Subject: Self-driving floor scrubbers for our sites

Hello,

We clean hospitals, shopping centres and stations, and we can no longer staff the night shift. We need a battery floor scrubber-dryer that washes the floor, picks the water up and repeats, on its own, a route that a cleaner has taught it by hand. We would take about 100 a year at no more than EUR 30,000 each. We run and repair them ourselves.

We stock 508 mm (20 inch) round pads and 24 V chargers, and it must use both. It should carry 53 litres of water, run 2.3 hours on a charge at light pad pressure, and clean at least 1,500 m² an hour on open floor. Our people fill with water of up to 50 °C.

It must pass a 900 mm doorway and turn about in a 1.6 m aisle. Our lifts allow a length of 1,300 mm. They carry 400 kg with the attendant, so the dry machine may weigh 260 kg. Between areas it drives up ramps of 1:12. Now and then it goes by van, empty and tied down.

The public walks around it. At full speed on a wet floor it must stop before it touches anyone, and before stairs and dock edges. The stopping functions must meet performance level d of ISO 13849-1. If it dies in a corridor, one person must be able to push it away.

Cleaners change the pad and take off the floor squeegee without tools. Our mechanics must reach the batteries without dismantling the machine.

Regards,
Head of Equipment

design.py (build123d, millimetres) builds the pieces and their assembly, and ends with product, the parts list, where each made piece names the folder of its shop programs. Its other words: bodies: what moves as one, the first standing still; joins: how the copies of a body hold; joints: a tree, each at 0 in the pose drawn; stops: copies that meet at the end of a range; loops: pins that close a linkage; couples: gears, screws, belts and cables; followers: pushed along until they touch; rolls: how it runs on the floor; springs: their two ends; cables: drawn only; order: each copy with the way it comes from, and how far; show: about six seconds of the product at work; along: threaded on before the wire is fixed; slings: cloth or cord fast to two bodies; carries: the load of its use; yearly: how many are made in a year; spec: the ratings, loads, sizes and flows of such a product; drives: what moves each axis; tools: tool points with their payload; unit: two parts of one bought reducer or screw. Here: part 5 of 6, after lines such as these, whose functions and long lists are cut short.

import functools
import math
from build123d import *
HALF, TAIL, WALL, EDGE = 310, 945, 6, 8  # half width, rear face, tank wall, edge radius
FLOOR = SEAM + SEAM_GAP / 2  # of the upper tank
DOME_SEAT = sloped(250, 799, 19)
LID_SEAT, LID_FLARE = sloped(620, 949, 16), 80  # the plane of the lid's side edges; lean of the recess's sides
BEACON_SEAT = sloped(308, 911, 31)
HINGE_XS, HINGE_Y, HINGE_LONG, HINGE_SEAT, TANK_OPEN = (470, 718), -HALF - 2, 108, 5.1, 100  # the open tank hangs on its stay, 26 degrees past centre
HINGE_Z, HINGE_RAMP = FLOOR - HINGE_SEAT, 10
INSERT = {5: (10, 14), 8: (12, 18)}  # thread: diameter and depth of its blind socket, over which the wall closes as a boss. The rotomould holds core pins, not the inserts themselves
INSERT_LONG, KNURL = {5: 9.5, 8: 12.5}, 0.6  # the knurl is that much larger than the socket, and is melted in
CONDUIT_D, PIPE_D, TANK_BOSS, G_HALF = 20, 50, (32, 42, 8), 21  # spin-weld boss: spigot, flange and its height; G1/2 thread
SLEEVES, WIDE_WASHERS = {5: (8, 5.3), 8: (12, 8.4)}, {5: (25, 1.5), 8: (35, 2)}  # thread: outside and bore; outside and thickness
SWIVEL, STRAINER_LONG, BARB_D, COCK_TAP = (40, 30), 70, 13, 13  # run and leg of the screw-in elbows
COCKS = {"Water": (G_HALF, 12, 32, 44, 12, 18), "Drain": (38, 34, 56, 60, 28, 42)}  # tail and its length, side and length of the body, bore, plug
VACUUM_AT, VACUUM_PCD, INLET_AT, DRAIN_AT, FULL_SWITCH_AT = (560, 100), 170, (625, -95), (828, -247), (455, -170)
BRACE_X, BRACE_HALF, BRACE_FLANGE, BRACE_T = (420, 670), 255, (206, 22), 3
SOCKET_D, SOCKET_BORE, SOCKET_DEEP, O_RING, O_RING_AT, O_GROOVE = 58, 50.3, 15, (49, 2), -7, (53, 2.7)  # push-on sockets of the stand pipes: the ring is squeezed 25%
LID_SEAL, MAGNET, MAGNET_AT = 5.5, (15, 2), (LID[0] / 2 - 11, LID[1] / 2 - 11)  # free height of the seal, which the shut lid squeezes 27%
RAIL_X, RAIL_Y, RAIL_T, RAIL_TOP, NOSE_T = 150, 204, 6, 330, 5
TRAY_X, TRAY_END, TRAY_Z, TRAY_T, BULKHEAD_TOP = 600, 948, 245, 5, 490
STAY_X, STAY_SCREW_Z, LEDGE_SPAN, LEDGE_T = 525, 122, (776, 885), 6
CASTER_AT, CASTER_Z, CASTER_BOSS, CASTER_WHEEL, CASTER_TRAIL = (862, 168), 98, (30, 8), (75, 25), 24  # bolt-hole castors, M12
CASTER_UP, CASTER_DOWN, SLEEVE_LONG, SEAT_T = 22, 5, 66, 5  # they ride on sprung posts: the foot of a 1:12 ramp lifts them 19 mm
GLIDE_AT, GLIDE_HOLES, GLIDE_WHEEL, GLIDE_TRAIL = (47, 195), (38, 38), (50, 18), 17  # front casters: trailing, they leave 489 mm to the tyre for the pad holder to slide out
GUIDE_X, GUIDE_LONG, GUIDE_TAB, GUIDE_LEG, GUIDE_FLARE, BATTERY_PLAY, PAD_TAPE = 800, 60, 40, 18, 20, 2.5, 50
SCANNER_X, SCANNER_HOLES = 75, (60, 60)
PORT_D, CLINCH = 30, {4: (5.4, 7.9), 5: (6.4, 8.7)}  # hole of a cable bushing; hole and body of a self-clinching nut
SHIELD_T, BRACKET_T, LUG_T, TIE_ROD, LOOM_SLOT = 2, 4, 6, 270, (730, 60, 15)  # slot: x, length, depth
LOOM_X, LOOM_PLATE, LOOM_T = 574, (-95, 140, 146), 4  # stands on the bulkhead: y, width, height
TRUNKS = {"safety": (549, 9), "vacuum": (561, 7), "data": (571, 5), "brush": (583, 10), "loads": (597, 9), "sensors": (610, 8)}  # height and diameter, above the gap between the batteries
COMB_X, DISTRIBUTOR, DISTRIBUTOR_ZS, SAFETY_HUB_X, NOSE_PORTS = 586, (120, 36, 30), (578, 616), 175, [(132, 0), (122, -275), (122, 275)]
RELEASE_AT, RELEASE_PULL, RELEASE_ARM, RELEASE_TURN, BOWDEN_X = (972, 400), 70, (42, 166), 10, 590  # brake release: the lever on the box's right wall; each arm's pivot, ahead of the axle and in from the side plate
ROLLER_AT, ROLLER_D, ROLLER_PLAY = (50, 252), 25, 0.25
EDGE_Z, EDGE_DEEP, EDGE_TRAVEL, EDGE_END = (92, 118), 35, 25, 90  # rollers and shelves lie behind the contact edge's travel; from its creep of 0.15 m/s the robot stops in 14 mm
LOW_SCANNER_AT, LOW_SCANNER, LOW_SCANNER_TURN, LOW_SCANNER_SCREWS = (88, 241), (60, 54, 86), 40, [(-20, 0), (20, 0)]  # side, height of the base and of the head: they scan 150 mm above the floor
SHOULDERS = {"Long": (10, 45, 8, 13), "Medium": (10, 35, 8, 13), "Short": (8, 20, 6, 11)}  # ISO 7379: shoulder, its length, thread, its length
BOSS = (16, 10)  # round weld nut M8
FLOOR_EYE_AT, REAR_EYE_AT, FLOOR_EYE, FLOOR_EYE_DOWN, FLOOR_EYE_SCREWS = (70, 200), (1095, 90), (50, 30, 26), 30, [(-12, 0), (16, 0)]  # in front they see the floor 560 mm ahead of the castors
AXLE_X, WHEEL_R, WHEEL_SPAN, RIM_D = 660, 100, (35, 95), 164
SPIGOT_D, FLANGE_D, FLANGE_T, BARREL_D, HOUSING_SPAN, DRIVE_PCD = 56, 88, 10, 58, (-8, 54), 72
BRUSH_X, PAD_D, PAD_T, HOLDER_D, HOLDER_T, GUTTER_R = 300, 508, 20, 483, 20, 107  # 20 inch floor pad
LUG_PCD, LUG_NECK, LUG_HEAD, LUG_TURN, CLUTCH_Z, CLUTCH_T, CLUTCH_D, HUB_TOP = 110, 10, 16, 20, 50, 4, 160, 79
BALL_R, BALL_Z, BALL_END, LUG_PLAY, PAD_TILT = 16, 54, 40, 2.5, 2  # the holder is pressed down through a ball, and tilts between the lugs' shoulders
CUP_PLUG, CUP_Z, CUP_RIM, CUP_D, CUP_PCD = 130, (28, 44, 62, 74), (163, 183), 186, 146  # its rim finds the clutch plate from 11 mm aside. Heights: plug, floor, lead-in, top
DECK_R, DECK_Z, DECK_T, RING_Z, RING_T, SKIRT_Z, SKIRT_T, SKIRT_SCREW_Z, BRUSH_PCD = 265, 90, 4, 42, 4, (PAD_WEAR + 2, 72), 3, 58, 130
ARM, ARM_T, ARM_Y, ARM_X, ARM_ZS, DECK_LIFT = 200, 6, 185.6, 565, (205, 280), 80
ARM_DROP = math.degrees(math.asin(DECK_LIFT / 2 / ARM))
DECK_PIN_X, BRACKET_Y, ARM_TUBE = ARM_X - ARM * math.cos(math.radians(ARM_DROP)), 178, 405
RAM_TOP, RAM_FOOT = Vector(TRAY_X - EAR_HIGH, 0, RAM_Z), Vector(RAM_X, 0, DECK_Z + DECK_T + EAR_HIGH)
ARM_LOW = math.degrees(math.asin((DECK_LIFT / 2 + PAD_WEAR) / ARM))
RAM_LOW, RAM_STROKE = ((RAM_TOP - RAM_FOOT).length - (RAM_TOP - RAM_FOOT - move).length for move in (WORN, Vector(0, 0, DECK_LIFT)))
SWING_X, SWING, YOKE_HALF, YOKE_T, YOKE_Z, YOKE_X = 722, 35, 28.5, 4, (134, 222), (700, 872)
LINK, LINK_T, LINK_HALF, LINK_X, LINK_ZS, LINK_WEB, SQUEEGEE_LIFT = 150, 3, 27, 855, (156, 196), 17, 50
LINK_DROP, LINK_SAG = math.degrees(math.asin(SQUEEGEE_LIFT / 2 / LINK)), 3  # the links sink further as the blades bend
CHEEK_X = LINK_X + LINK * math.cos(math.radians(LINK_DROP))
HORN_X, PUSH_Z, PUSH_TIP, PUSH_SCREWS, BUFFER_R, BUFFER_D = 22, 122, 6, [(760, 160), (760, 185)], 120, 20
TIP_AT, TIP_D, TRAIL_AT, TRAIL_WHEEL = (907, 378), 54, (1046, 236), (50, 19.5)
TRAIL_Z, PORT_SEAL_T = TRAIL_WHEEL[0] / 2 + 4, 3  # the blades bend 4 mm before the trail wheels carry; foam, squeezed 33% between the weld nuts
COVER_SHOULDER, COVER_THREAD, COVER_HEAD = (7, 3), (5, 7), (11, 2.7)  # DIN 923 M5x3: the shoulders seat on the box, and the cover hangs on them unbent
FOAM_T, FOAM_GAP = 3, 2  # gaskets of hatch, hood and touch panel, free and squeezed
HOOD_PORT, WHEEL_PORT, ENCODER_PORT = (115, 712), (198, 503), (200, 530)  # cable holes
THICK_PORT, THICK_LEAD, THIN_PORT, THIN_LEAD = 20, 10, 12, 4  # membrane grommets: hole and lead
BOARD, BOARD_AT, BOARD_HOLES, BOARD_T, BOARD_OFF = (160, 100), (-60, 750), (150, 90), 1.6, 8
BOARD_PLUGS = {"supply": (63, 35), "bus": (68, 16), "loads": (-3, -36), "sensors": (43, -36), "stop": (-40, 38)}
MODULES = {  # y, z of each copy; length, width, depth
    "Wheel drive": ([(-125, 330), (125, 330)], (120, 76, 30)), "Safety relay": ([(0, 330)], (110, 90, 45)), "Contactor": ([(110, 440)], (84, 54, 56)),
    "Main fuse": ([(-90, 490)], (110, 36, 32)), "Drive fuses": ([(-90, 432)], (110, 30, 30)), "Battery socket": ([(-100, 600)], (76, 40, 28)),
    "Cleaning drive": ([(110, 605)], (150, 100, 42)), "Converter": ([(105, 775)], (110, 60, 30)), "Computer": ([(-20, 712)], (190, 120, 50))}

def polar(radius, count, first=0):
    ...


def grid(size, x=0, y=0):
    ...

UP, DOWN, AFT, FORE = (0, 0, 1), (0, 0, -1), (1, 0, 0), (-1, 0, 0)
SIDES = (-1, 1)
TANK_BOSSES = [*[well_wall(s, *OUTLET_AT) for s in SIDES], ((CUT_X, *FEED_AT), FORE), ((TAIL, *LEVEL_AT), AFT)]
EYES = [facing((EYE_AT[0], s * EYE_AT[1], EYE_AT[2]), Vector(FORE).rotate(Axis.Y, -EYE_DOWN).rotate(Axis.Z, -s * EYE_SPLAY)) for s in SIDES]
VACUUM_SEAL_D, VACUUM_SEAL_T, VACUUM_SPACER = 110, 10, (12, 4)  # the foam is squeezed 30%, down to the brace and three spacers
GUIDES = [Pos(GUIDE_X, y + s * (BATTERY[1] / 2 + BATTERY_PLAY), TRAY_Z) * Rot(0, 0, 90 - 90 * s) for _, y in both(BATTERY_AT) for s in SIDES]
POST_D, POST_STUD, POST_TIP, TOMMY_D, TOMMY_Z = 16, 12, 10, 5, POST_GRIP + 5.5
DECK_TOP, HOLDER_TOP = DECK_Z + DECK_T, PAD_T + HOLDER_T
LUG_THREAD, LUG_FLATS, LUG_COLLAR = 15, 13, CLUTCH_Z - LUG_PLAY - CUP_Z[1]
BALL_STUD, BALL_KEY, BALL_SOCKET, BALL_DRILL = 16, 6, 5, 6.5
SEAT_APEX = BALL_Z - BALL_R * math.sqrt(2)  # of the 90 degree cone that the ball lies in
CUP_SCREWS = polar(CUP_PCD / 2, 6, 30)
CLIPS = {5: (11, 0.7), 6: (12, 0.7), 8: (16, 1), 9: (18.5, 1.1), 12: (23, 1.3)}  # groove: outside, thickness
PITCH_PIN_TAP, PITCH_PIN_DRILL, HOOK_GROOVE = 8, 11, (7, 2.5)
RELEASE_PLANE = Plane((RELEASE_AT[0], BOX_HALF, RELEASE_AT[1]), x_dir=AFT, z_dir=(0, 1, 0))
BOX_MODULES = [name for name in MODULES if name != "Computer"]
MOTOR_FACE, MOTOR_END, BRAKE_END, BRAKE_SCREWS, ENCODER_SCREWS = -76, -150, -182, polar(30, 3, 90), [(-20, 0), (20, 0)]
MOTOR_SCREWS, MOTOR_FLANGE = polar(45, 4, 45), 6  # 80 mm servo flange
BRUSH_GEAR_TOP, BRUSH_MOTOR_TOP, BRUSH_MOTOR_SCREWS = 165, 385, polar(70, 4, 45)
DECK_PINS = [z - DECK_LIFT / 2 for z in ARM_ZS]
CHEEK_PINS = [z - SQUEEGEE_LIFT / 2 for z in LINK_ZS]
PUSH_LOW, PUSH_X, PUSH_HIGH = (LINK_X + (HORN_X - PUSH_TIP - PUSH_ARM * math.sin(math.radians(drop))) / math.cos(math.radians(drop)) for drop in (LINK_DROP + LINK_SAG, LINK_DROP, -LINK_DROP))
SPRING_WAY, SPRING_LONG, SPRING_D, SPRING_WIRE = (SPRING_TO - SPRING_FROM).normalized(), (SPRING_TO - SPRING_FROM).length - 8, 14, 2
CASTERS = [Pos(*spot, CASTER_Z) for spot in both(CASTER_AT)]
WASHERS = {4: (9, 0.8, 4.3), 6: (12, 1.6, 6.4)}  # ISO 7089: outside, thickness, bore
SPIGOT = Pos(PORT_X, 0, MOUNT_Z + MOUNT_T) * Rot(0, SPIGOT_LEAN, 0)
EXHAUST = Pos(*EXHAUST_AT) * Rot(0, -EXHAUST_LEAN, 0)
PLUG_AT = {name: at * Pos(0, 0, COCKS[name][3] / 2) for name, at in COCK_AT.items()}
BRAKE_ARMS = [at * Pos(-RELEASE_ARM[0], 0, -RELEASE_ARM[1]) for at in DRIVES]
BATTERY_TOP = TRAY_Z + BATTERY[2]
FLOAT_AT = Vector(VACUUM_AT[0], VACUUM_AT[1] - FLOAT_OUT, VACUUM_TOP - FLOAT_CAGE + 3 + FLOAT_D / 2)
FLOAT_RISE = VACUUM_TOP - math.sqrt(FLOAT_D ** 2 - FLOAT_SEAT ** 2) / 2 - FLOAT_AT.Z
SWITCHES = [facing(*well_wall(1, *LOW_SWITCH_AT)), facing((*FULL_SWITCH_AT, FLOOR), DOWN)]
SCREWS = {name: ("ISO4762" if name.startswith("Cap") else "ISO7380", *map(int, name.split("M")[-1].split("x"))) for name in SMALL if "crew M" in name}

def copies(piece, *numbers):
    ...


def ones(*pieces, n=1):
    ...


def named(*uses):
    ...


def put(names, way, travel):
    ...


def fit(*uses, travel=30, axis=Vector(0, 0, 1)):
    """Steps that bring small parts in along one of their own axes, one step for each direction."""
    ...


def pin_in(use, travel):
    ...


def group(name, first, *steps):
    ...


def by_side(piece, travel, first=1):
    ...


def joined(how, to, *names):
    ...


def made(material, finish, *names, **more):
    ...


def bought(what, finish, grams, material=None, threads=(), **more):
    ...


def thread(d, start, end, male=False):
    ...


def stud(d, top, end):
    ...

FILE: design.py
def tapped(d, spots, mouth, floor):
    return [thread(d, (x, y, mouth), (x, y, floor)) for x, y in spots]


BLACK, HOSE_GREY, STEEL, STAINLESS = "#17171a paint", "#47474b rubber", "mild steel S235", "stainless steel 304"
WHEEL_MOTOR, WHEEL_GEAR = "brushless servo motor 24 V 200 W, 3000 rpm, 0.64 Nm, IP65", "two-stage planetary reducer 30:1, 45 Nm, hollow keyed output"
BRAKE_UNIT, ENCODER_UNIT = "spring-applied brake 24 V 10 W, 2 Nm, with hand release", "two-channel magnetic safety encoder 5 V, 1024 counts, with hub magnet"
BRUSH_MOTOR, BRUSH_GEAR = "permanent-magnet DC motor 24 V 750 W, 2300 rpm, IP55", "planetary reducer 10:1, 60 Nm, with output bearings and lip seal"
DECK_RAM = "self-locking linear actuator 24 V 60 W, 1000 N, 120 mm stroke, with end switches, potentiometer and sprung rod end (10 mm each way at 12 N/mm)"
PUSH_RAM = "self-locking linear actuator 24 V 18 W, 750 N, 20 mm stroke, with end switches"
VACUUM_UNIT = "two-stage bypass vacuum motor 24 V 370 W, 8.6 kPa, with muffler"
CASTER_UNIT, GLIDE_UNIT = "swivel castor 75 mm, 100 kg, M12 tapped head, polyurethane tread", "swivel castor 50 mm, 70 kg, polyurethane tread"
WATER_COCK, DRAIN_COCK = "plug valve G1/2, male and female, with PTFE friction seats", "plug valve with 38 mm hose tail, with PTFE friction seats"
RELEASE_UNIT = "over-centre hand lever for a Bowden cable, with NC interlock switch 24 V"
FLOAT_UNIT = "ball float shut-off with filter cage and O-ring socket for a 50 mm pipe"

PIECES = {
    **made("HDPE", "#e9eaee plastic", "Lower tank", "Upper tank", "Flank conduit", "Nose conduit", "Beacon conduit", "Vacuum pipe", "Inlet pipe"),
    **made(STEEL, BLACK, "Tray", "Side plate", "Nose plate", "Caster beam", "Post", "Guard stay", "Ledge", "Ear", "Hoop", "Shelf", "Splash shield", "Deck ring", "Deck bracket",
           "Arm", "Arm tube", "Yoke top", "Yoke side", "Yoke hub", "Link", "Horn", "Handle", "Battery stop", "Caster bracket", "Caster sleeve", "Loom plate", "Exhaust stay", "Floor brace"),
    **made("steel DC01", BLACK, "Rear box", "Rear cover", "Hood", "Hinge leaf", "Slotted leaf", "Battery bar", "Fuse hatch"),
    **made(STEEL, BLACK, "Deck plate", threads=tapped(12, [(0, GUTTER_R)], DECK_T, 0)), **made(STEEL, "#c9cbd0 paint", "Lashing lug"), **made(STEEL, "zinc steel", "Handle plate"),
    **made(STAINLESS, "stainless steel", "Scuff plate", "Clutch plate", "Brush hub", "Front strap", "Rear strap"),
    **made(STAINLESS, "#2c2c30 paint", "Skirt band", "Cheek", "Mount plate", "Hose spigot", "Squeegee plate", "Front wall", "Rear wall", "Trail lug"),
    **made(STAINLESS, BLACK, "Exhaust pipe"), **made("PA12", "black plastic", "Debris basket"),
    **made("stainless steel 303", "stainless steel", "Hinge pin", "Link pin", "Actuator pin", "Deck pin", "Swing pin", "Arm shaft"),
    **made("stainless steel 303", "stainless steel", "Drive lug", threads=stud(8, -3, -LUG_THREAD)),
    **made("stainless steel 303", "stainless steel", "Ball bolt", threads=stud(8, CLUTCH_Z + 3, CLUTCH_Z + BALL_STUD)), **made("stainless steel 303", "stainless steel", "Caster post", threads=stud(12, -3, -POST_STUD)),
    **made("stainless steel 303", "stainless steel", "Pitch pin", threads=tapped(4, [(0, 0)], 0, PITCH_PIN_TAP) + tapped(4, [(0, 0)], 2 * YOKE_HALF, 2 * YOKE_HALF - PITCH_PIN_TAP)),
    **made("ABS", "black plastic", "Pad holder", threads=tapped(5, CUP_SCREWS, HOLDER_T, 0)),
    **made("acetal (POM)", "black plastic", "Guide cup", threads=tapped(8, polar(LUG_PCD / 2, 3), CUP_Z[1], CUP_Z[0]) + tapped(12, [(0, 0)], CUP_Z[0], SEAT_APEX + 6)),
    **made("steel C45", "zinc steel", "Axle"), **made(STEEL, "steel", "Axle spacer"), **made("aluminium 6061-T6", "aluminium", "Axle housing", "Bearing spacer"),
    **made("aluminium 6061-T6", "#5d6878 paint", "Wheel disc"), **made("rubber NR", "#4c5563 rubber", "Tyre"),
    **made("acetal (POM)", "white plastic", "Bumper roller", "Tip roller"), **made("acetal (POM)", "black plastic", "Trail wheel"),
    **made("rubber NR", "#5a2f22 rubber", "Front blade", "Rear blade"), **made("rubber EPDM", "black rubber", "Skirt"), **made("foam", "black rubber", "Port gasket", "Vacuum gasket", "Cover gasket", "Hatch gasket", "Hood gasket", "Panel gasket"),  # closed-cell EPDM
    **made("PC", "#26232b plastic", "Lid"), **made("ABS", "#17171a plastic", "Nose band"),
    **made("PA12", "#332e33 paint", "Dome"), **made("HDPE", "#17171a plastic", "Console"), **made("PA12", BLACK, "Side window"), **made("PA12", "#c6e02e paint", "Hose clip"),
    **made(STAINLESS, "stainless steel", "Spring"), **made("spring steel", BLACK, "Caster spring"), **made("FR4", "green plastic", "IO board"),
    **{name: {"bought": f"{standard} M{d}x{long}", "finish": "stainless steel" if long >= 16 and d > 5 else "#303034 stainless steel"} for name, (standard, d, long) in SCREWS.items()},
    **{f"Clip {groove}": {"bought": f"DIN6799 {groove}"} for groove in CLIPS},
    **{f"Clinch nut M{m}": {"bought": f"CLINCH M{m}"} for m in CLINCH}, "Stud M4x10": {"bought": "STUD M4x10"}, "Nut M4": {"bought": "ISO4032 M4"},
    "Nut M6": {"bought": "ISO4032 M6"}, **{f"Washer M{m}": {"bought": f"ISO7089 M{m}"} for m in WASHERS},
    "Standoff": {"bought": "STANDOFF M3x8"}, "Tie rod": {"bought": f"ROD M8x{TIE_ROD}"}, "Nut M8": {"bought": "ISO4032 M8"}, "Jam nut M8": {"bought": "ISO4035 M8"},
    "Bearing outer ring": {"bought": "BEARING 6204"}, "Bearing inner ring": {"bought": "BEARING 6204"},
    **{f"{kind} shoulder screw": bought(f"shoulder screw ISO 7379 {d}x{long} M{m}, class 12.9, zinc flake", "zinc steel", grams, threads=stud(m, -long, -long - threaded))
       for (kind, (d, long, m, threaded)), grams in zip(SHOULDERS.items(), (41, 35, 16))},
    "Cover screw": bought("slotted pan head shoulder screw DIN 923 M5x3, A2", "stainless steel", 4, STAINLESS, stud(COVER_THREAD[0], 0, -COVER_THREAD[1])),
    "Weld nut": bought("round weld nut M8, 16 x 10, A2", "#2c2c30 paint", 12, STAINLESS, tapped(8, [(0, 0)], BOSS[1], 0)),
    "End washer": bought("shaft end washer 8.4 x 30 x 4, A2", "stainless steel", 20),
    **{f"Insert M{m}": bought(f"heat-set insert M{m} for polyethylene, {long} long, knurled to {INSERT[m][0] + KNURL:g} for a {INSERT[m][0]} mm hole", "brass", 5 if m == 5 else 7, "brass C360", tapped(m, [(0, 0)], 0, -long))
       for m, long in INSERT_LONG.items()},
    "Grommet": bought("snap bushing for a 30 mm hole", "black plastic", 2, "PA6"), "Membrane grommet": bought(f"membrane grommet for a {THICK_PORT} mm hole, IP67", "black rubber", 2, "rubber EPDM"),
    "Small membrane grommet": bought(f"membrane grommet for a {THIN_PORT} mm hole, IP67", "black rubber", 1, "rubber EPDM"),
    "Entry plate": bought("snap-in membrane cable entry plate for six leads, IP65", "black rubber", 25, "TPE"),
    **{f"Bush {d}": bought(f"flanged polymer plain bush {size}", "#55565a plastic", 2, "acetal (POM)") for d, size in ((16, "16x18x17"), (12, "12x14x6"), (8, "8x10x4"))},
    "Key": bought("parallel key DIN 6885 A 6x6x22", "steel", 6),
    "Bore circlip": bought("circlip DIN 472 47x1.75", "blackened steel", 7, "spring steel", flexible=True),
    "Shaft circlip": bought("circlip DIN 471 20x1.2", "blackened steel", 2, "spring steel"),
    "Lip seal": bought("radial shaft seal 25x47x7 NBR", "black rubber", 16, "rubber NBR"),
    "Knob": bought("star knob 32 mm with stainless stud M8x15", "black plastic", 20, threads=stud(8, 0, -15)),
    "Buffer": bought("rubber sleeve 10 x 20 x 45", "black rubber", 13, "rubber EPDM"),
    "Tank rest": bought("rubber buffer 25x10 with stud M5", "black rubber", 10, "rubber", stud(5, 0, -8)),
    "Stay end": bought("swaged swivel end with stud M5 for 4 mm cord", "stainless steel", 10, threads=stud(5, 0, -12)),

    "Stay cord": bought("braided polyamide cord 4 mm, 3.5 kN, which stretches to catch the tank", "grey fabric", 6, "fabric"),
    "Lid seal": bought("hollow EPDM sponge seal ring 8 x 5.5", "black rubber", 20, "foam"),
    "Magnet": {"bought": "MAGNET {}x{}".format(*MAGNET)}, "Strike": bought("magnet strike 15 mm with stud M5x10, stainless 430", "stainless steel", 4, threads=stud(5, 0, -10)),
    "O-ring": {"bought": "ORING {}x{}".format(*O_RING)}, "Switch seal": bought("top-hat tank seal for a 22 mm hole and a 16 mm stem", "black rubber", 3, "rubber EPDM"),
    "Spacer": bought("spacer 5.3 x {} x {}".format(*VACUUM_SPACER), "stainless steel", 3, STAINLESS),
    **{f"{use} sleeve": bought(f"spacer {SLEEVES[m][1]} x {SLEEVES[m][0]} x {long}", "stainless steel", grams, STAINLESS) for use, m, long, grams in (("Brace", 5, BRACE_T, 0.7), ("Front foot", 8, NOSE_T, 2.3), ("Rear foot", 8, LEDGE_T, 2.7))},
    **{f"Wide washer M{m}": bought(f"mudguard washer {SLEEVES[m][1]} x {d} x {thick}, A2", "stainless steel", grams, STAINLESS) for (m, (d, thick)), grams in zip(WIDE_WASHERS.items(), (6, 14))},
    "Loom clip": bought("cable comb with stud M5", "black plastic", 20, "PA6", stud(5, 0, -6)), "Level clip": bought("stand-off hose clip 18 mm with stud M5", "black plastic", 8, "PA6", stud(5, 0, -9)),
    "Terminal boot": bought("battery terminal boot 20 mm", "black rubber", 6, "TPE"), "Battery pad": bought(f"self-adhesive foam tape {PAD_TAPE} x {FOAM_T}, with a slip film", "black rubber", 1, "foam"),
    "Wheel reducer": bought(WHEEL_GEAR, "aluminium", 1300, threads=tapped(6, polar(DRIVE_PCD / 2, 4, 45), -RAIL_T, -RAIL_T - 12) + tapped(5, MOTOR_SCREWS, MOTOR_FACE, MOTOR_FACE + 12)),
    "Wheel reducer output": bought(WHEEL_GEAR, "steel", 400), "Wheel reducer input": bought(WHEEL_GEAR, "steel", 45),
    "Wheel stator": bought(WHEEL_MOTOR, BLACK, 1250, threads=tapped(4, BRAKE_SCREWS, MOTOR_END, MOTOR_END + 10)), "Wheel rotor": bought(WHEEL_MOTOR, "steel", 650),
    "Wheel brake": bought(BRAKE_UNIT, "zinc steel", 550, threads=tapped(3, ENCODER_SCREWS, BRAKE_END, BRAKE_END + 7)), "Brake disc": bought(BRAKE_UNIT, "steel", 60),
    "Brake arm": bought(BRAKE_UNIT, "zinc steel", 20), "Release base": bought(RELEASE_UNIT, "black plastic", 90), "Release lever": bought(RELEASE_UNIT, "black plastic", 70),
    "Wheel encoder": bought(ENCODER_UNIT, "black plastic", 30), "Encoder magnet": bought(ENCODER_UNIT, "steel", 7),
    "Brush reducer": bought(BRUSH_GEAR, BLACK, 2400, threads=tapped(8, polar(BRUSH_PCD / 2, 4, 45), DECK_TOP, DECK_TOP + 16) + tapped(6, BRUSH_MOTOR_SCREWS, BRUSH_GEAR_TOP, BRUSH_GEAR_TOP - 12)),
    "Brush reducer input": bought(BRUSH_GEAR, "steel", 70), "Brush shaft": bought(BRUSH_GEAR, "steel", 900, threads=tapped(8, [(0, 0)], CLUTCH_Z + 1, CLUTCH_Z + 19)),
    "Brush stator": bought(BRUSH_MOTOR, BLACK, 5600), "Brush rotor": bought(BRUSH_MOTOR, "copper", 3800), "Motor cap": bought("sealing plug for a 17 mm hole, IP65", "black rubber", 2, "rubber NBR"),
    "Pad": bought("nonwoven floor pad 508 mm (20 inch)", "#2c3a30 felt", 260, "felt"),
    "Hook face": bought("self-adhesive hook face for a 19 inch pad driver", "black plastic", 110, "PA6"),
    "Pad lock": bought("centre-lock pad retainer with M12 stud", "black plastic", 70, "PP", stud(12, CUP_Z[0], CUP_Z[0] + 9)),
    "Deck actuator": bought(DECK_RAM, "#2b2c30 paint", 1100), "Deck actuator rod": bought(DECK_RAM, "zinc steel", 250),
    "Squeegee actuator": bought(PUSH_RAM, "#2b2c30 paint", 520, threads=[thread(5, (x, s * YOKE_HALF, z), (x, s * (YOKE_HALF - 10), z)) for x, z in PUSH_SCREWS for s in SIDES]),
    "Squeegee actuator rod": bought(PUSH_RAM, "stainless steel", 60),
    "Vacuum motor": bought(VACUUM_UNIT, "zinc steel", 1900), "Vacuum fan": bought(VACUUM_UNIT, "aluminium", 700),
    "Caster plate": bought(CASTER_UNIT, "zinc steel", 160, threads=tapped(12, [(0, 0)], CASTER_BOSS[1], -5)), "Caster fork": bought(CASTER_UNIT, "zinc steel", 220), "Caster wheel": bought(CASTER_UNIT, "#3c4048 rubber", 150),
    "Front caster plate": bought(GLIDE_UNIT, "zinc steel", 70), "Front caster fork": bought(GLIDE_UNIT, "zinc steel", 110), "Front caster wheel": bought(GLIDE_UNIT, "#3c4048 rubber", 45),
    "Battery": bought("sealed lead-acid traction battery 12 V 120 Ah", "#34363b plastic", 36000),
    "Scanner": bought("safety laser scanner 24 V (19 to 30 V) 6 W, 270 degrees, with switched fields", "#2a2024 plastic", 800, threads=tapped(5, grid(SCANNER_HOLES), 0, -9)),
    "Low scanner": bought("compact safety laser scanner 24 V (19 to 30 V) 4 W, 270 degrees, with switched fields", "#2a2024 plastic", 300, threads=tapped(5, LOW_SCANNER_SCREWS, 0, 9)),
    "Floor sensor": bought("optical drop sensor 24 V 1 W, 1.5 m range, with safety output", "black plastic", 45, threads=tapped(4, FLOOR_EYE_SCREWS, 0, -8)),
    "Rear sonar": bought("ultrasonic range sensor M22, 24 V 0.5 W", "black plastic", 20, threads=stud(22, 0, -14)), "Distributor": bought("passive plug-in distributor 24 V, ten 8-pole ports, IP67", "black plastic", 130),
    "Front sonar": bought("ultrasonic range sensor 40 mm, 24 V 0.5 W", "black plastic", 30), "Side sonar": bought("ultrasonic range sensor 25 mm, 24 V 0.5 W", "black plastic", 6),
    "Drop sensor": bought("optical drop sensor 24 V 1 W, with safety output", "#c9cbd0 plastic", 40), "Contact edge": bought(f"self-adhesive safety contact edge 26 x {EDGE_DEEP}, {EDGE_TRAVEL} mm overtravel", "black rubber", 420, "rubber EPDM"),
    "Head lamp": bought("LED head lamp 24 V 5 W", "#bcd8ff plastic", 130), "Amber lamp": bought("LED side indicator lamp 24 V 2 W, amber", "#c8641e plastic", 60),
    "Beacon": bought("LED beacon 24 V 4 W, red", "#d01818 plastic", 140), "Stop button": bought("emergency stop button 22 mm, two NC contacts, 24 V 3 A", "#c01428 plastic", 80, threads=stud(22, 0, -14)),
    "Key switch": bought("key switch 22 mm, 24 V 10 A", "black plastic", 60, threads=stud(22, 0, -14)), "Charging socket": bought("charging socket 24 V 25 A, with NC interlock contact and cap", "black plastic", 60, threads=stud(22, 0, -14)),
    "Reset button": bought("push button 22 mm, one NO contact, 24 V 3 A", "black plastic", 30, threads=stud(22, 0, -14)),
    "Run button": bought("hold-to-run push button 22 mm, two NO contacts, 24 V 3 A, IP67", "black plastic", 35, threads=stud(22, 0, -14)),
    "Thumb stick": bought("self-centring two-axis thumb stick 22 mm, USB 5 V 0.1 W, IP67", "black plastic", 30, threads=stud(22, 0, -14)),
    "Battery socket": bought("keyed battery connector 24 V 120 A, sealed panel half", "black plastic", 130), "Battery plug": bought("keyed battery connector 24 V 120 A, cable half with grip", "black plastic", 110),
    "Panel nut": bought("ring nut M22x1.5", "black plastic", 3, "PA6", tapped(22, [(0, 0)], 0, 6)),
    "Touch panel": bought("touch panel 6.5 inch, 12 V 6 W, front IP65", "#101418 plastic", 450), "Computer": bought("fanless navigation computer 12 V 25 W, IP65, with sealed plugs", "aluminium", 1400),
    "Wheel drive": bought("brushless servo drive 24 V 15 A, 30 A peak, with brake output, CAN and safe torque off", "aluminium", 350),
    "Cleaning drive": bought("two-channel DC motor drive 24 V 60 A and 25 A, with a supply terminal for each channel, CAN", "aluminium", 800),
    "Safety relay": bought("programmable two-channel safety controller 24 V (18 to 32 V) 5 W, PL d, with speed and direction monitor for two encoders, CAN and a 6 A contact", "#d8b820 plastic", 420),
    "Contactor": bought("main contactor 24 V 100 A", "black plastic", 450), "Main fuse": bought("fuse block 32 V with 100 A main, 30 A charger and 10 A key fuses", "black plastic", 150),
    "Drive fuses": bought("fuse holder 32 V with 50 A, 25 A and two 20 A blade fuses", "black plastic", 70),
    "Converter": bought("isolated DC converter 24 V (18 to 36 V) to 12 V, 60 W", "aluminium", 280),
    "Pump": bought("diaphragm pump 24 V 20 W, 1.9 L/min", "black plastic", 550), "Strainer": bought("water strainer with screw-off bowl, G1/2 swivel to 10 mm barb", "#c8d0d4 plastic", 90, "PP", stud(G_HALF, 0, -12)),
    "Water cock": bought(WATER_COCK, "black plastic", 45, "PP", stud(G_HALF, 0, -12) + tapped(G_HALF, [(0, 0)], COCKS["Water"][3], COCKS["Water"][3] - COCK_TAP)), "Water cock plug": bought(WATER_COCK, "black plastic", 10, "PP"),
    "Drain cock": bought(DRAIN_COCK, "black plastic", 110, "PP"), "Drain cock plug": bought(DRAIN_COCK, "black plastic", 45, "PP"),
    "Valve": bought("solenoid valve 24 V 6 W, M12 outlet, 10 mm barb", "black plastic", 150, threads=stud(12, 0, -9)),
    "Low switch": bought("float switch 24 V, 16 mm barbed stem, side mount", "white plastic", 25), "Full switch": bought("float switch 24 V, 16 mm barbed stem, 190 mm long", "white plastic", 35),
    "Float cage": bought(FLOAT_UNIT, "black plastic", 70, "PP"), "Float": bought(FLOAT_UNIT, "white plastic", 14, "PP"), "Inlet bend": bought("push-fit return bend for 50 mm pipe, with one O-ring socket", "black plastic", 75, "PP"),
    "Inlet elbow": bought("hose elbow, 50 mm socket to 38 mm", "black plastic", 60, "HDPE"), "Drain outlet": bought("spin-weld tank elbow 38 mm", "black plastic", 55, "HDPE"),
    "Tank boss": bought("spin-weld tank boss G1/2", "white plastic", 10, "HDPE", tapped(G_HALF, [(0, 0)], TANK_BOSS[2], -WALL)),
    "Water outlet": bought("swivel elbow G1/2 to 13 mm barb, with seal", "black plastic", 14, "PP", stud(G_HALF, 0, -12)), "Filler": bought("spin-weld filler elbow 46 mm", "black plastic", 55, "HDPE"),
    "Filler cap": bought("vented push-on filler cap 46 mm", "black rubber", 22, "TPE"),
    "Drain hose": bought("ribbed drain hose 38 mm bore with cuffs", "#1d1d22 rubber", 120, "TPE"),
    "Hose band": bought("stainless worm-drive hose clamp 48 mm", "stainless steel", 24), "Hose cuff": bought("vacuum hose cuff 38 mm", HOSE_GREY, 35, "TPE"),
    "Exhaust elbow": bought("elbow cuff for 38 mm vacuum hose", HOSE_GREY, 85, "TPE")}


def hinge(name, base, moves, at, axis, span=None, **more):
    return {"name": name, "type": "hinge", "on": base, "moves": moves, "at": list(at), "axis": list(axis), **({"range": list(span)} if span else {}), **more}


def slide(name, base, moves, at, axis, span, **more):
    return hinge(name, base, moves, at, axis, span, **more) | {"type": "slide"}


ACROSS, LEFTWARD = (0, 1, 0), (0, -1, 0)
NAMES = (("left", 1, -1), ("right", 2, 1))
BODIES = {
    "frame": ["Tray-1"],
    "lower arms": ["Arm tube-1", *copies("Arm", 1, 2), *named("lower arm bushes", "lower eye bushes")],
    "upper arms": ["Arm tube-2", *copies("Arm", 3, 4), *named("upper arm bushes", "upper eye bushes")],
    "deck": [*ones("Deck plate", "Deck ring", "Skirt", "Skirt band", "Brush reducer", "Brush stator", "Motor cap", "Valve"), *copies("Deck bracket", 1, 2), *copies("Ear", 3, 4),
             *named("skirt", "brush drive", "brush motor", "deck pins", "deck pins clips", "ram foot", "ram foot clips")],
    "brush": [*ones("Brush shaft", "Brush hub", "Clutch plate", "Ball bolt"), "Key-5"],
    "pad": [*ones("Guide cup", "Pad holder", "Hook face", "Pad", "Pad lock"), *copies("Drive lug", 1, 2, 3), *named("cup")],
    "brush rotor": ones("Brush rotor", "Brush reducer input"), "deck actuator": ["Deck actuator-1"], "deck rod": ["Deck actuator rod-1"],
    "yoke": [*ones("Yoke top", "Yoke hub", "Squeegee actuator", "Spring"), *copies("Yoke side", 1, 2), *named("yoke bushes", "push", "yoke pins", "yoke pins clips")], "push rod": ["Squeegee actuator rod-1"],
    "lower link": ["Link-1", "Horn-1", *named("lower link bushes")], "upper link": ["Link-2", *named("upper link bushes")],
    "squeegee": [*ones("Mount plate", "Hose spigot", "Port gasket", "Squeegee plate", "Front wall", "Front blade", "Front strap", "Rear wall", "Rear blade", "Rear strap", "Hose cuff", "Pitch pin"),
                 *[name for n in (1, 2) for name in ones("Cheek", "Trail lug", "Knob", n=n)],
                 *named("cheek pin", "cheek pin clips", "pitch", "pitch washers", "front blade", "rear blade", "weld nuts", "tip rollers", "trail wheels", "trail washers", "trail nuts")],
    "upper body": [*ones("Upper tank", "Beacon", "Beacon conduit", "Stay end", "Vacuum pipe", "Inlet pipe", "Float cage", "Inlet bend", "Debris basket", "Vacuum gasket", "Vacuum motor", "Exhaust elbow",
                         "Inlet elbow", "Drain outlet", "Full switch", "Floor brace"), "Switch seal-2", *copies("Slotted leaf", 1, 2), *copies("O-ring", 1, 2, 3), *copies("Hose cuff", 2, 3), *copies("Hose band", 2, 3, 4),
                   *named("upper inserts", "upper hinges", "beacon", "vacuum", "vacuum spacers", "strikes", "brace", "brace sleeves", "brace washers")],
    "fan": ["Vacuum fan-1"], "lid": [*ones("Lid", "Lid seal"), *named("magnets")], "float": ["Float-1"],
    "water plug": ["Water cock plug-1"], "drain plug": ["Drain cock plug-1"], "release lever": ["Release lever-1"]}
JOINTS = [
    hinge("deck arms", "frame", "lower arms", (ARM_X, 0, ARM_ZS[0]), ACROSS, (ARM_DROP - ARM_LOW, 2 * ARM_DROP)),
    hinge("deck level", "lower arms", "deck", (DECK_PIN_X, 0, DECK_PINS[0]), ACROSS),
    hinge("deck guide", "frame", "upper arms", (ARM_X, 0, ARM_ZS[1]), ACROSS),
    hinge("deck actuator eye", "frame", "deck actuator", RAM_TOP, ACROSS),
    slide("deck lift", "deck actuator", "deck rod", RAM_FOOT, (RAM_TOP - RAM_FOOT).normalized(), (RAM_LOW, RAM_STROKE)),
    hinge("brush", "deck", "brush", (BRUSH_X, 0, DECK_Z), UP), hinge("brush rotor", "deck", "brush rotor", (BRUSH_X, 0, BRUSH_GEAR_TOP), UP),
    hinge("pad tilt", "brush", "pad", (BRUSH_X, 0, BALL_Z), UP, slack=True, after={"deck lift": RAM_STROKE}) | {"type": "ball", "range": {"tilt": [-PAD_TILT, PAD_TILT], "lean": [-PAD_TILT, PAD_TILT], "turn": [-0.3, 0.3]}},
    hinge("water cock", "frame", "water plug", PLUG_AT["Water"].position, DOWN, (0, 90), holds_by=ones("Water cock", "Water cock plug")),
    hinge("drain cock", "frame", "drain plug", PLUG_AT["Drain"].position, LEFTWARD, (0, 90), holds_by=ones("Drain cock", "Drain cock plug")),
    hinge("brake release", "frame", "release lever", RELEASE_PLANE.origin, ACROSS, (0, RELEASE_PULL), holds_by=ones("Release base", "Release lever")),
    hinge("squeegee swing", "frame", "yoke", (SWING_X, 0, YOKE_Z[0]), UP, (-SWING, SWING)),
    slide("push rod", "yoke", "push rod", (PUSH_X, 0, PUSH_Z), AFT, (PUSH_LOW - PUSH_X, PUSH_HIGH - PUSH_X)),
    hinge("squeegee lift", "yoke", "lower link", (LINK_X, 0, LINK_ZS[0]), LEFTWARD, (-LINK_SAG, 2 * LINK_DROP)),
    hinge("squeegee level", "lower link", "squeegee", (CHEEK_X, 0, CHEEK_PINS[0]), LEFTWARD),
    hinge("squeegee guide", "yoke", "upper link", (LINK_X, 0, LINK_ZS[1]), LEFTWARD),
    hinge("tank", "frame", "upper body", (HINGE_XS[0], HINGE_Y, HINGE_Z), AFT, (0, TANK_OPEN), holds_by="hand"),
    hinge("vacuum", "upper body", "fan", (*VACUUM_AT, FLOOR), UP),
    slide("float", "upper body", "float", FLOAT_AT, UP, (0, FLOAT_RISE), holds_by="load"),
    slide("lid", "upper body", "lid", LID_SEAT.origin, LID_SEAT.z_dir, (0, 60), loose=True)]  # four magnets hold it on its seal, and it lifts right off
for side, n, s in NAMES:
    BODIES |= {f"{side} wheel": [*ones("Wheel disc", "Tyre", "Axle", "Axle spacer", "Wheel reducer output", "Shaft circlip", n=n), *copies("Key", 2 * n - 1, 2 * n), *copies("Bearing inner ring", 2 * n - 1, 2 * n),
                                 *named(f"{side} washer", f"{side} bolt")], f"{side} rotor": ones("Wheel rotor", "Wheel reducer input", "Brake disc", "Encoder magnet", n=n)}
    JOINTS += [hinge(f"{side} {part}", "frame", f"{side} {part}", (AXLE_X, s * RAIL_Y, WHEEL_R), LEFTWARD) for part in ("wheel", "rotor")]
    BODIES |= {f"{side} post": [*ones("Caster post", "Caster plate", "Caster spring", n=n), named("post clips")[n - 1]], f"{side} brake arm": [f"Brake arm-{n}"]}
    JOINTS += [slide(f"{side} caster spring", "frame", f"{side} post", CASTERS[n - 1].position, UP, (-CASTER_DOWN, CASTER_UP)),
               hinge(f"{side} brake arm", "frame", f"{side} brake arm", BRAKE_ARMS[n - 1].position, (0, 0, s), (0, RELEASE_TURN))]
    for piece, base, (x, y), trail, wheel in (("Caster", f"{side} post", CASTER_AT, CASTER_TRAIL, CASTER_WHEEL), ("Front caster", "frame", GLIDE_AT, GLIDE_TRAIL, GLIDE_WHEEL)):
        name = f"{side} {piece.lower()}"
        BODIES |= {name: [f"{piece} fork-{n}"], f"{name} wheel": [f"{piece} wheel-{n}"]}
        JOINTS += [hinge(name, base, name, (x, s * y, wheel[0]), UP), hinge(f"{name} wheel", name, f"{name} wheel", (x + trail, s * y, wheel[0] / 2), LEFTWARD)]
    for piece, base, at, axis in (("Bumper roller", "frame", (ROLLER_AT[0], s * ROLLER_AT[1], 50), UP), ("Tip roller", "squeegee", (TIP_AT[0], s * TIP_AT[1], 80), UP),
                                  ("Trail wheel", "squeegee", (TRAIL_AT[0], s * TRAIL_AT[1], TRAIL_Z), LEFTWARD)):
        BODIES[f"{side} {piece.lower()}"] = [f"{piece}-{n}"]
        JOINTS.append(hinge(f"{side} {piece.lower()}", base, f"{side} {piece.lower()}", at, axis))

# Welds in steel are MIG fillets, in stainless TIG; the tanks' pipes are hot-air or spin welded. The keyed axles slide into their reducers with anti-fretting paste, and come out with their housings.
# Bearings (k5 in J7), the brush motor's pinion (k6 in P7), lip seals and bushes are drawn at nominal size, without their interference
JOINS = [
    ["Splash shield-1", "Nose plate-1", "weld"], ["Exhaust pipe-1", "Exhaust stay-1", "weld"], *joined("weld", "Tray-1", "Loom plate-1", "Exhaust stay-1", *copies("Caster bracket", 1, 2), *copies("Ear", 1, 2), *copies("Battery stop", 1, 2, 3, 4)),
    *joined("weld", "Deck plate-1", "Deck ring-1", *copies("Deck bracket", 1, 2), *copies("Ear", 3, 4)),
    *joined("weld", "Yoke top-1", "Yoke hub-1", *copies("Yoke side", 1, 2)), *joined("weld", "Link-1", "Horn-1"), *joined("weld", "Clutch plate-1", "Brush hub-1"),
    *joined("weld", "Mount plate-1", "Hose spigot-1", *copies("Cheek", 1, 2)), *joined("weld", "Squeegee plate-1", "Front wall-1", "Rear wall-1", *copies("Trail lug", 1, 2), *named("weld nuts")),
    *joined("weld", "Lower tank-1", *copies("Flank conduit", 1, 2, 3, 4), *copies("Tank boss", 1, 2, 3, 4), "Nose conduit-1", "Filler-1"),
    *joined("weld", "Upper tank-1", *ones("Beacon conduit", "Vacuum pipe", "Inlet pipe", "Drain outlet")),
    *joined("press", "Lower tank-1", *named("lower inserts")), *joined("press", "Upper tank-1", *named("upper inserts")), *joined("press", "Console-1", *named("console inserts")),
    ["Switch seal-1", "Lower tank-1", "press"], ["Switch seal-2", "Upper tank-1", "press"], ["Battery plug-1", "Battery socket-1", "press"],
    *joined("press", "Rear box-1", "Entry plate-1", *named("standoffs", "studs", "box clinch nuts", "release clinch nuts", "wall grommets", "encoder grommets")), *joined("press", "Rear cover-1", *named("cover clinch nuts", "cover grommet")),
    *joined("press", "Nose plate-1", *named("nose grommets")), *joined("press", "Side plate-2", *named("brake grommet")), *joined("press", "Hood-1", *named("hood grommet")),
    *joined("press", "Yoke hub-1", *named("yoke bushes")), ["Brush reducer input-1", "Brush rotor-1", "press"], ["Motor cap-1", "Brush stator-1", "press"], *joined("crimp", "Stay cord-1", *copies("Stay end", 1, 2)),
    *joined("glue", "Dome-1", *copies("Front sonar", 1, 2)), *joined("glue", "Hoop-1", "Contact edge-1"), *joined("glue", "Lid-1", "Lid seal-1", *named("magnets")),
    *joined("glue", "Mount plate-1", "Port gasket-1"), *joined("glue", "Vacuum motor-1", "Vacuum gasket-1"), *joined("glue", "Pad holder-1", "Hook face-1"), *joined("glue", "Rear cover-1", "Cover gasket-1", "Hatch gasket-1", "Hood gasket-1"), ["Panel gasket-1", "Touch panel-1", "glue"],
    *joined("press", "O-ring-1", "Float cage-1", "Vacuum pipe-1"), *joined("press", "O-ring-2", "Inlet bend-1", "Inlet pipe-1"), *joined("press", "O-ring-3", "Debris basket-1", "Inlet bend-1"),
    *[[f"Battery pad-{n}", f"Battery stop-{n}", "glue"] for n in (1, 2, 3, 4)], ["Low switch-1", "Switch seal-1", "press"], ["Full switch-1", "Switch seal-2", "press"],
    *joined("press", "Battery-1", *copies("Terminal boot", 1, 2)), *joined("press", "Battery-2", *copies("Terminal boot", 3, 4)), ["Inlet elbow-1", "Inlet pipe-1", "weld"], ["Filler cap-1", "Filler-1", "press"],
    ["Drain hose-1", "Hose clip-1", "clamp"], ["Drain hose-1", "Drain cock-1", "press"], *[[f"Hose band-{k + 1}", cuff, "clamp"] for k, cuff in enumerate(["Drain hose-1", *copies("Hose cuff", 2, 3), "Exhaust elbow-1", "Hose cuff-4"])],
    *[[f"Hose cuff-{k + 1}", spigot, "press"] for k, spigot in enumerate(ones("Hose spigot", "Inlet elbow", "Drain outlet", "Exhaust pipe"))], ["Exhaust elbow-1", "Vacuum motor-1", "press"]]
for (side, n, s), level in zip(NAMES, ("lower", "upper")):
    JOINS += [*joined("weld", f"Side plate-{n}", "Tray-1", "Nose plate-1", "Caster beam-1", f"Guard stay-{n}", f"Ledge-{n}"), [f"Post-{n}", "Nose plate-1", "weld"], *joined("weld", f"Shelf-{n}", "Hoop-1", named("roller nuts")[n - 1]),
              [f"Lashing lug-{n}", f"Ledge-{n}", "weld"], *joined("weld", f"Caster bracket-{n}", f"Side plate-{n}", f"Caster sleeve-{n}"), *joined("press", f"Caster sleeve-{n}", *named("caster bushes")[2 * n - 2:2 * n]),
              *joined("weld", f"Arm tube-{n}", *copies("Arm", 2 * n - 1, 2 * n)), *joined("press", f"Arm tube-{n}", *named(f"{level} arm bushes")), *joined("press", f"Link-{n}", *named(f"{level} link bushes")),
              *[[bush, arm, "press"] for bush, arm in zip(named(f"{level} eye bushes"), copies("Arm", 2 * n - 1, 2 * n))],
              *joined("press", f"Axle housing-{n}", *copies("Bearing outer ring", 2 * n - 1, 2 * n), f"Lip seal-{n}"), *joined("press", f"Axle-{n}", *copies("Bearing inner ring", 2 * n - 1, 2 * n)),
              *joined("press", f"Wheel rotor-{n}", f"Wheel reducer input-{n}", f"Brake disc-{n}", f"Encoder magnet-{n}"),
              [f"Tyre-{n}", f"Wheel disc-{n}", "overmould"], *joined("glue", f"Side window-{n}", *copies("Side sonar", 2 * n - 1, 2 * n))]


def drive_steps(side, n, s):
    out, inward = (0, s, 0), (0, -s, 0)
    bearing = lambda k: put(ones("Bearing outer ring", "Bearing inner ring", n=k), out, 62)
    return [
        group(f"{side} motor", ones("Wheel reducer", "Wheel reducer output", "Wheel reducer input", n=n), put(ones("Wheel stator", "Wheel rotor", n=n), inward, 30), *fit(f"{side} motor", travel=75),
              put(ones("Wheel brake", "Brake disc", "Brake arm", n=n), inward, 50), *fit(f"{side} brake", travel=45),
              put(ones("Wheel encoder", "Encoder magnet", n=n), inward, 20), *fit(f"{side} encoder")),
        put(f"@{side} motor", DOWN, 150),
        group(f"{side} axle", f"Axle housing-{n}", bearing(2 * n - 1), put(ones("Bearing spacer", "Axle spacer", n=n), out, 50), bearing(2 * n), put(f"Bore circlip-{n}", out, 15), put(f"Axle-{n}", out, 100),
              {"put": [f"Shaft circlip-{n}"], "in_place": "opened"}, put(f"Lip seal-{n}", out, 45), put(copies("Key", 2 * n - 1, 2 * n), AFT, 10)),
        put(f"@{side} axle", out, 50)]


def wheel_steps(side, n, s):
    return [group(f"{side} wheel", f"Wheel disc-{n}", {"put": [f"Tyre-{n}"], "in_place": "poured"}), put(f"@{side} wheel", (0, s, 0), 60), *fit(f"{side} washer", f"{side} bolt")]


def caster_steps(side, n, s):
    lower, upper = named("caster bushes")[2 * n - 2:2 * n]
    return [put(lower, DOWN, 25), {"put": [upper], "path": [[0, 0, 22], [0, -60 * s, 0]]},
            group(f"{side} caster", ones("Caster plate", "Caster fork", "Caster wheel", n=n), put(f"Caster post-{n}", UP, 20), put(f"Caster spring-{n}", UP, 120)), put(f"@{side} caster", DOWN, 130)]


def arm_steps(level, n):
    return [group(f"{level} arms", f"Arm tube-{n}", *by_side("Arm", 25, 2 * n - 1), *fit(f"{level} arm bushes", f"{level} eye bushes")), put(f"@{level} arms", DOWN, 280)]


ORDER = [
    {"put": ["Tray-1"]}, put(copies("Ear", 1, 2), FORE, 40), put(copies("Battery stop", 1, 2, 3, 4), UP, 260), *by_side("Side plate", 40), put("Caster beam-1", DOWN, 80), put("Nose plate-1", UP, 40), put("Splash shield-1", DOWN, 20),
    *by_side("Post", 30), *by_side("Guard stay", 30), *by_side("Ledge", 30), *by_side("Lashing lug", 20), put("Loom plate-1", UP, 20), put("Exhaust stay-1", FORE, 20), put("Exhaust pipe-1", FORE, 20),
    *[step for side, n, s in NAMES for step in (group(f"{side} seat", f"Caster bracket-{n}", put(f"Caster sleeve-{n}", DOWN, 20)), put(f"@{side} seat", DOWN, 130))],
    *fit("nose grommets", "brake grommet", travel=12), put("Pump-1", FORE, 60), put(copies("Floor sensor", 1, 2), DOWN, 20),
    *fit("pump", "floor eyes"), put(copies("Buffer", 1, 2), UP, 30), *fit("buffer screws", travel=60), *fit("buffer nuts"),
    group("lower link", "Link-1", put("Horn-1", DOWN, 20), *fit("lower link bushes")), group("upper link", "Link-2", *fit("upper link bushes")),
    group("mount", "Mount plate-1", put("Hose spigot-1", UP, 20), *by_side("Cheek", 30), put("Port gasket-1", DOWN, 10)),
    group("yoke", "Yoke top-1", *by_side("Yoke side", 20), put("Yoke hub-1", UP, 130), *fit("yoke bushes"), put(ones("Squeegee actuator", "Squeegee actuator rod"), DOWN, 100), *fit("push"),
          put("@lower link", AFT, 40), put("@upper link", AFT, 40), *pin_in("yoke pins", 75), put("Spring-1", SPRING_WAY, 160), put("Pitch pin-1", LEFTWARD, 65), put("@mount", AFT, 40),
          *pin_in("cheek pin", 75), *fit("pitch washers", "pitch")),
    put("@yoke", AFT, 330), *pin_in("swing pin", 155),
    put(copies("Tie rod", 1, 2), UP, 270), put(named("rod nuts")[0], DOWN, 250), {"put": named("rod nuts")[1:2], "path": [[0, 0, -10], [200, 0, 0]]}, put(named("rod nuts")[2:], UP, 270),
    *caster_steps(*NAMES[0]), *caster_steps(*NAMES[1]), *fit("post clips", travel=16, axis=Vector(-1, 0, 0)),
    *drive_steps(*NAMES[0]), *drive_steps(*NAMES[1]), *fit("housings"), *wheel_steps(*NAMES[0]), *wheel_steps(*NAMES[1]),
    *arm_steps("upper", 2), *arm_steps("lower", 1), *pin_in("arm shafts", 430),
    group("brush motor", ones("Brush stator", "Brush rotor"), put("Brush reducer input-1", DOWN, 30), put("Motor cap-1", UP, 12)),
    group("hub", "Clutch plate-1", put("Brush hub-1", UP, 20)),
    group("pad", "Pad holder-1", put("Guide cup-1", UP, 20), *fit("cup"), put(copies("Drive lug", 1, 2, 3), UP, 25), put("Hook face-1", DOWN, 10), put("Pad-1", DOWN, 20), put("Pad lock-1", DOWN, 40)),
    group("deck", "Deck plate-1", put("Deck ring-1", DOWN, 20), put(copies("Deck bracket", 1, 2) + copies("Ear", 3, 4), UP, 20),
          put(ones("Brush reducer", "Brush shaft"), UP, 60), put("@brush motor", UP, 30), *fit("brush drive", "brush motor"), put("Valve-1", UP, 20), put("Key-5", AFT, 10), put("@hub", DOWN, 45),
          put("Ball bolt-1", DOWN, 25), put("Skirt-1", DOWN, 40), put("Skirt band-1", DOWN, 75), *fit("skirt"),
          put("@pad", DOWN, 60) | {"turn": {"at": [BRUSH_X, 0, 0], "axis": list(UP), "angle": LUG_TURN}}),
    put("@deck", DOWN, 350), *pin_in("deck pins", 25),
    {"put": ones("Deck actuator", "Deck actuator rod"), "path": [[-25, 0, 25], [0, 0, 400]]}, *pin_in("ram top", 45), *pin_in("ram foot", 45),
    put(copies("Distributor", 1, 2), FORE, 60), put("Distributor-3", UP, 20), put("Scanner-1", FORE, 120), *fit("distributors", "scanner"),
    group("bumper", "Hoop-1", put(copies("Shelf", 1, 2), DOWN, 20), *fit("roller nuts"), *by_side("Scuff plate", 20), *fit("scuff"), put("Contact edge-1", FORE, 100), put(copies("Low scanner", 1, 2), UP, 120), *fit("low scanners"),
          *[put(ones("Front caster plate", "Front caster fork", "Front caster wheel", n=n), DOWN, 40) for n in (1, 2)], *fit("glides"),
          put(copies("Bumper roller", 1, 2), DOWN, 20), *fit("bumper rollers", travel=60)),
    put("@bumper", FORE, 560), *fit("bumper", "guard stays"), *fit("stay nuts", travel=15), *by_side("Drop sensor", 20), *fit("drop"),
    group("lower tank", "Lower tank-1", *fit("lower inserts", travel=20), *by_side("Flank conduit", 100), *by_side("Flank conduit", 100, 3), put("Nose conduit-1", UP, 270), put("Filler-1", AFT, 20),
          *[put(f"Tank boss-{k + 1}", way, 15) for k, (_, way) in enumerate(TANK_BOSSES)], put(["Water outlet-3", "Level clip-1"], AFT, 20)),
    put("@lower tank", UP, 400), *[{"put": named(use)[k::2], "path": [[0, 0, -40], [0, s * 100, 0]]} for use in ("front sleeves", "front washers", "front feet") for k, s in enumerate(SIDES)],
    *fit("rear sleeves", "rear washers", travel=20), *fit("rear feet"),
    *[{"put": [f"Water outlet-{n}"], "path": [TANK_BOSSES[n - 1][1] * 30, [0, 0, 20], [0, -55 * s, 0], [300, 0, 0]]} for side, n, s in NAMES],
    put("Switch seal-1", Plane(SWITCHES[0]).z_dir, 20), put("Low switch-1", Plane(SWITCHES[0]).z_dir, 90), put("Filler cap-1", UP, 25),
    put(ones("Water cock", "Water cock plug"), FORE, 20), put("Strainer-1", FORE, 20),
    *[group(f"{side} window", f"Side window-{n}", put(copies("Side sonar", 2 * n - 1, 2 * n), (0, s, 0), 15)) for side, n, s in NAMES], put("@left window", LEFTWARD, 20), put("@right window", ACROSS, 20),
    *by_side("Amber lamp", 20), put("Head lamp-1", FORE, 40), *fit("flanks", "head lamp"), put("Nose band-1", FORE, 220), *fit("band"),
    group("dome", "Dome-1", *[put(f"Front sonar-{k + 1}", Plane(eye).z_dir, 100) for k, eye in enumerate(EYES)]), put("@dome", DOME_SEAT.z_dir, 40), *fit("dome", travel=50),
    group("box", "Rear box-1", *fit("standoffs", "studs", travel=12, axis=Vector(0, 0, -1)), *fit("box clinch nuts", "release clinch nuts", "wall grommets", "encoder grommets", travel=12), *by_side("Stop button", 50), *fit("stop nuts", travel=45),
          put(["Wheel drive-2", *ones(*BOX_MODULES, "IO board", "Entry plate")], AFT, 70), *fit("modules", "board"), put(ones("Release base", "Release lever"), ACROSS, 20), *fit("release")),
    put("@box", AFT, 60), *fit("box"),
    group("console", "Console-1", *fit("console inserts", travel=20), group("panel", "Touch panel-1", put("Panel gasket-1", FORE, 35)), put("@panel", AFT, 35), *fit("panel")),
    group("hood", "Hood-1", put("Floor sensor-3", DOWN, 20), put([*copies("Rear sonar", 1, 2), *ones("Run button", "Thumb stick")], AFT, 35), *fit("rear eye", "hood nuts"), put("@console", UP, 20), *fit("console", "hood grommet")),
    group("cover", "Rear cover-1", *fit("cover clinch nuts", "cover grommet", travel=12), put([*ones("Key switch", "Reset button", "Charging socket", "Computer", "Hose clip", "Hatch gasket", "Hood gasket"), *copies("Handle", 1, 2)], AFT, 45),
          put(["Cover gasket-1", *copies("Handle plate", 1, 2)], FORE, 30), put("Fuse hatch-1", AFT, 20), *fit("computer", "clip", "handles", "hatch"), *fit("cover nuts", travel=45),
          put("@hood", AFT, 60), *fit("hood")),
    put("@cover", AFT, 60), *fit("cover"),
    group("drain hose", "Drain hose-1", put("Hose band-1", DOWN, 30), put(ones("Drain cock", "Drain cock plug"), DOWN, 40)), put("@drain hose", DOWN, 60), put("Hose cuff-1", Plane(SPIGOT).z_dir, 40),
    put("Hose cuff-4", Plane(EXHAUST).z_dir, 40), put("Hose band-5", Plane(EXHAUST).z_dir, 50),
    *[put(f"Battery pad-{k + 1}", -Plane(at).y_dir, 10) for k, at in enumerate(GUIDES)], put(copies("Battery", 1, 2), UP, 420), put("Battery bar-1", UP, 30), *fit("bar nuts"), put(copies("Terminal boot", 1, 2, 3, 4), UP, 20),
    put("Loom clip-1", UP, 20), put("Battery plug-1", FORE, 30),
    put(copies("Hinge leaf", 1, 2) + copies("Tank rest", 1, 2) + ["Stay end-2"], UP, 20), *fit("lower hinges"),

    group("upper tank", "Upper tank-1", *fit("upper inserts", travel=20), put("Beacon conduit-1", BEACON_SEAT.z_dir, 330), put(["Vacuum pipe-1", "Inlet pipe-1", "Drain outlet-1"], DOWN, 250), put("Floor brace-1", DOWN, 30), *fit("brace sleeves", "brace washers", "brace"),
          put(["Switch seal-2", "Inlet elbow-1", "Stay end-1", *copies("Slotted leaf", 1, 2)], DOWN, 40), put("Full switch-1", DOWN, 200), *fit("vacuum spacers"),
          group("vacuum", ones("Vacuum motor", "Vacuum fan"), put("Vacuum gasket-1", UP, 10), group("elbow", "Exhaust elbow-1", put("Hose band-4", AFT, 30)), put("@elbow", FORE, 40)), put("@vacuum", DOWN, 30),
          put(copies("Hose cuff", 2, 3), AFT, 40), put(copies("Hose band", 2, 3), AFT, 50), *fit("strikes", travel=15),
          {"put": copies("O-ring", 1, 2), "in_place": "opened"},  # all three come in the grooves of their sockets
          put("Beacon-1", BEACON_SEAT.z_dir, 20), *fit("vacuum", "upper hinges"), *fit("beacon", travel=50), {"put": ["Float cage-1", "Float-1"], "path": [[0, 0, SOCKET_DEEP + 2], [50, -15, 0], [0, 0, 250]]},
          {"put": ["Inlet bend-1"], "path": [[0, 0, SOCKET_DEEP + 2], [-50, 20, 0], [0, 0, 250]]}, {"put": ["O-ring-3"], "in_place": "opened"},
          {"put": ["Debris basket-1"], "path": [[0, 0, -SOCKET_DEEP - 2], [0, 80, 0], [-55, 0, 0], [0, 0, 300]]}),
    put("@upper tank", UP, 300), *pin_in("hinge pins", 116), {"put": ["Stay cord-1"], "in_place": "threaded"},  # it comes swaged into its swivel ends, which are screwed in now
    group("lid", "Lid-1", put("Lid seal-1", -LID_SEAT.z_dir, 20), *fit("magnets", travel=15, axis=Vector(0, 0, -1))), put("@lid", LID_SEAT.z_dir, 40),
    group("squeegee", "Squeegee plate-1", put(["Front wall-1", "Rear wall-1", *copies("Trail lug", 1, 2)], DOWN, 20), *fit("weld nuts"), put(["Front blade-1", "Rear blade-1"], DOWN, 60), put(["Front strap-1", "Rear strap-1"], DOWN, 60),
          *fit("front blade", "rear blade", travel=14), put(copies("Tip roller", 1, 2), UP, 20), *fit("tip rollers", travel=60),
          *fit("trail washers"), *by_side("Trail wheel", 20), *fit("trail wheels", travel=35), *fit("trail nuts", travel=10)),
    put("@squeegee", AFT, 200), put(copies("Knob", 1, 2), UP, 20)]


def cable(d, finish, *way):
    """A cable or hose through corner points, which are rounded. A body's name carries the points after it."""
    body, corners = "frame", []
    for item in way:
        if isinstance(item, str):
            body = item
        else:
            corners.append((body, Vector(item)))
    radius, through = 3.6 * d, [(*corners[0], (corners[1][1] - corners[0][1]).normalized())]
    for (_, before), (body, spot), (_, after) in zip(corners, corners[1:], corners[2:]):
        into, out = (spot - before).normalized(), (after - spot).normalized()
        if into == out:
            through.append((body, spot, out))
            continue
        turn, inward = math.radians(into.get_angle(out)), (out - into * into.dot(out)).normalized()
        start, steps = spot - into * (radius * math.tan(turn / 2)), math.ceil(turn / 0.8)
        for angle in (turn * k / steps for k in range(steps + 1)):
            through.append((body, start + (into * math.sin(angle) + inward * (1 - math.cos(angle))) * radius, into * math.cos(angle) + inward * math.sin(angle)))
    through.append((*corners[-1], (corners[-1][1] - corners[-2][1]).normalized()))
    return {"d": d, "finish": finish, "through": [[body, [round(v, 2) for v in at], [round(v, 4) for v in to]] for body, at, to in through]}


RED, DARK, GREY, CLEAR, YELLOW = "red plastic", "black rubber", "#70747a plastic", "#c8d0d4 plastic", "yellow plastic"
# The trunks run above the gap between the batteries, the wheel leads beside them: with the battery plug out, nothing lies over either battery.
ROOF_Z, TERMINAL_Z, LINK_Z = 503, BATTERY_TOP + 8, 536  # under the tunnel's roof, on a terminal, under the trunks
PLUG_X, HUB_X, NOSE_Z = TRAY_END + BOARD_OFF + BOARD_T + 2, LOOM_X - DISTRIBUTOR[2], RAIL_TOP + 22
SOCKET_Y, SOCKET_Z = MODULES["Battery socket"][0][0]
RELAY_Y = MODULES["Safety relay"][1][0] / 2 - 13  # its side faces


def plug(name, x, dy=0, dz=0):
    return x, BOARD_AT[0] + BOARD_PLUGS[name][0] + dy, BOARD_AT[1] + BOARD_PLUGS[name][1] + dz


def trunk(name, finish, start, x, leaves, *way):
    """From its points in the box to the centre line at x, through the entry plate, and forward as far as x = leaves."""
    z, d = TRUNKS[name]
    return cable(d, finish, *start, (x, 0, z), (leaves, 0, z), *way)


def branch(hub, y, dz, leaves, *way, d=4):
    """One lead out of the loads (0) or the sensors (1) distributor, forward as far as x = leaves."""
    return cable(d, GREY, (HUB_X, y, DISTRIBUTOR_ZS[hub] + dz), (leaves, y, DISTRIBUTOR_ZS[hub] + dz), *way)


def bight(y, down, up, start, end):
    """Hangs beside the hinge, ahead of the batteries, and rises to the upper tank's floor."""
    return [(down, y, start), (down, y, 470), (up, y, 470), "upper body", (up, y, end)]


def wheel_leads(s):
    """From a wheel drive along the well's side, down through the tray's slot and onto its motor; from there to brake and encoder."""
    y, high = WHEEL_PORT
    return [cable(THICK_LEAD, "#e07a1c plastic", (974, 166 * s, 368), (989, y * s, high), (LOOM_SLOT[0], y * s, high), (LOOM_SLOT[0], y * s, 200), (AXLE_X, 100 * s, 200), (AXLE_X, 100 * s, 139)),
            *[cable(4, GREY, (AXLE_X, start * s, 139), (AXLE_X, start * s, over), (AXLE_X, end * s, over), (AXLE_X, end * s, z)) for start, over, end, z in ((74, 158, 44, 136), (82, 168, 18, 115))]]


def encoder_lead(s):
    """From the safety relay to a wheel encoder's own output for it, beside the wheel lead."""
    (y, high), down = ENCODER_PORT, LOOM_SLOT[0] - 18
    return cable(THIN_LEAD, YELLOW, (964, 30 * s, 285), (964, 30 * s, 264), (964, 208 * s, 264), (964, 208 * s, 490), (969, y * s, high), (down, y * s, high), (down, y * s, 222),
                 (610, 150 * s, 222), (610, 18 * s, 222), (610, 18 * s, WHEEL_R), (AXLE_X - 15, 18 * s, WHEEL_R))
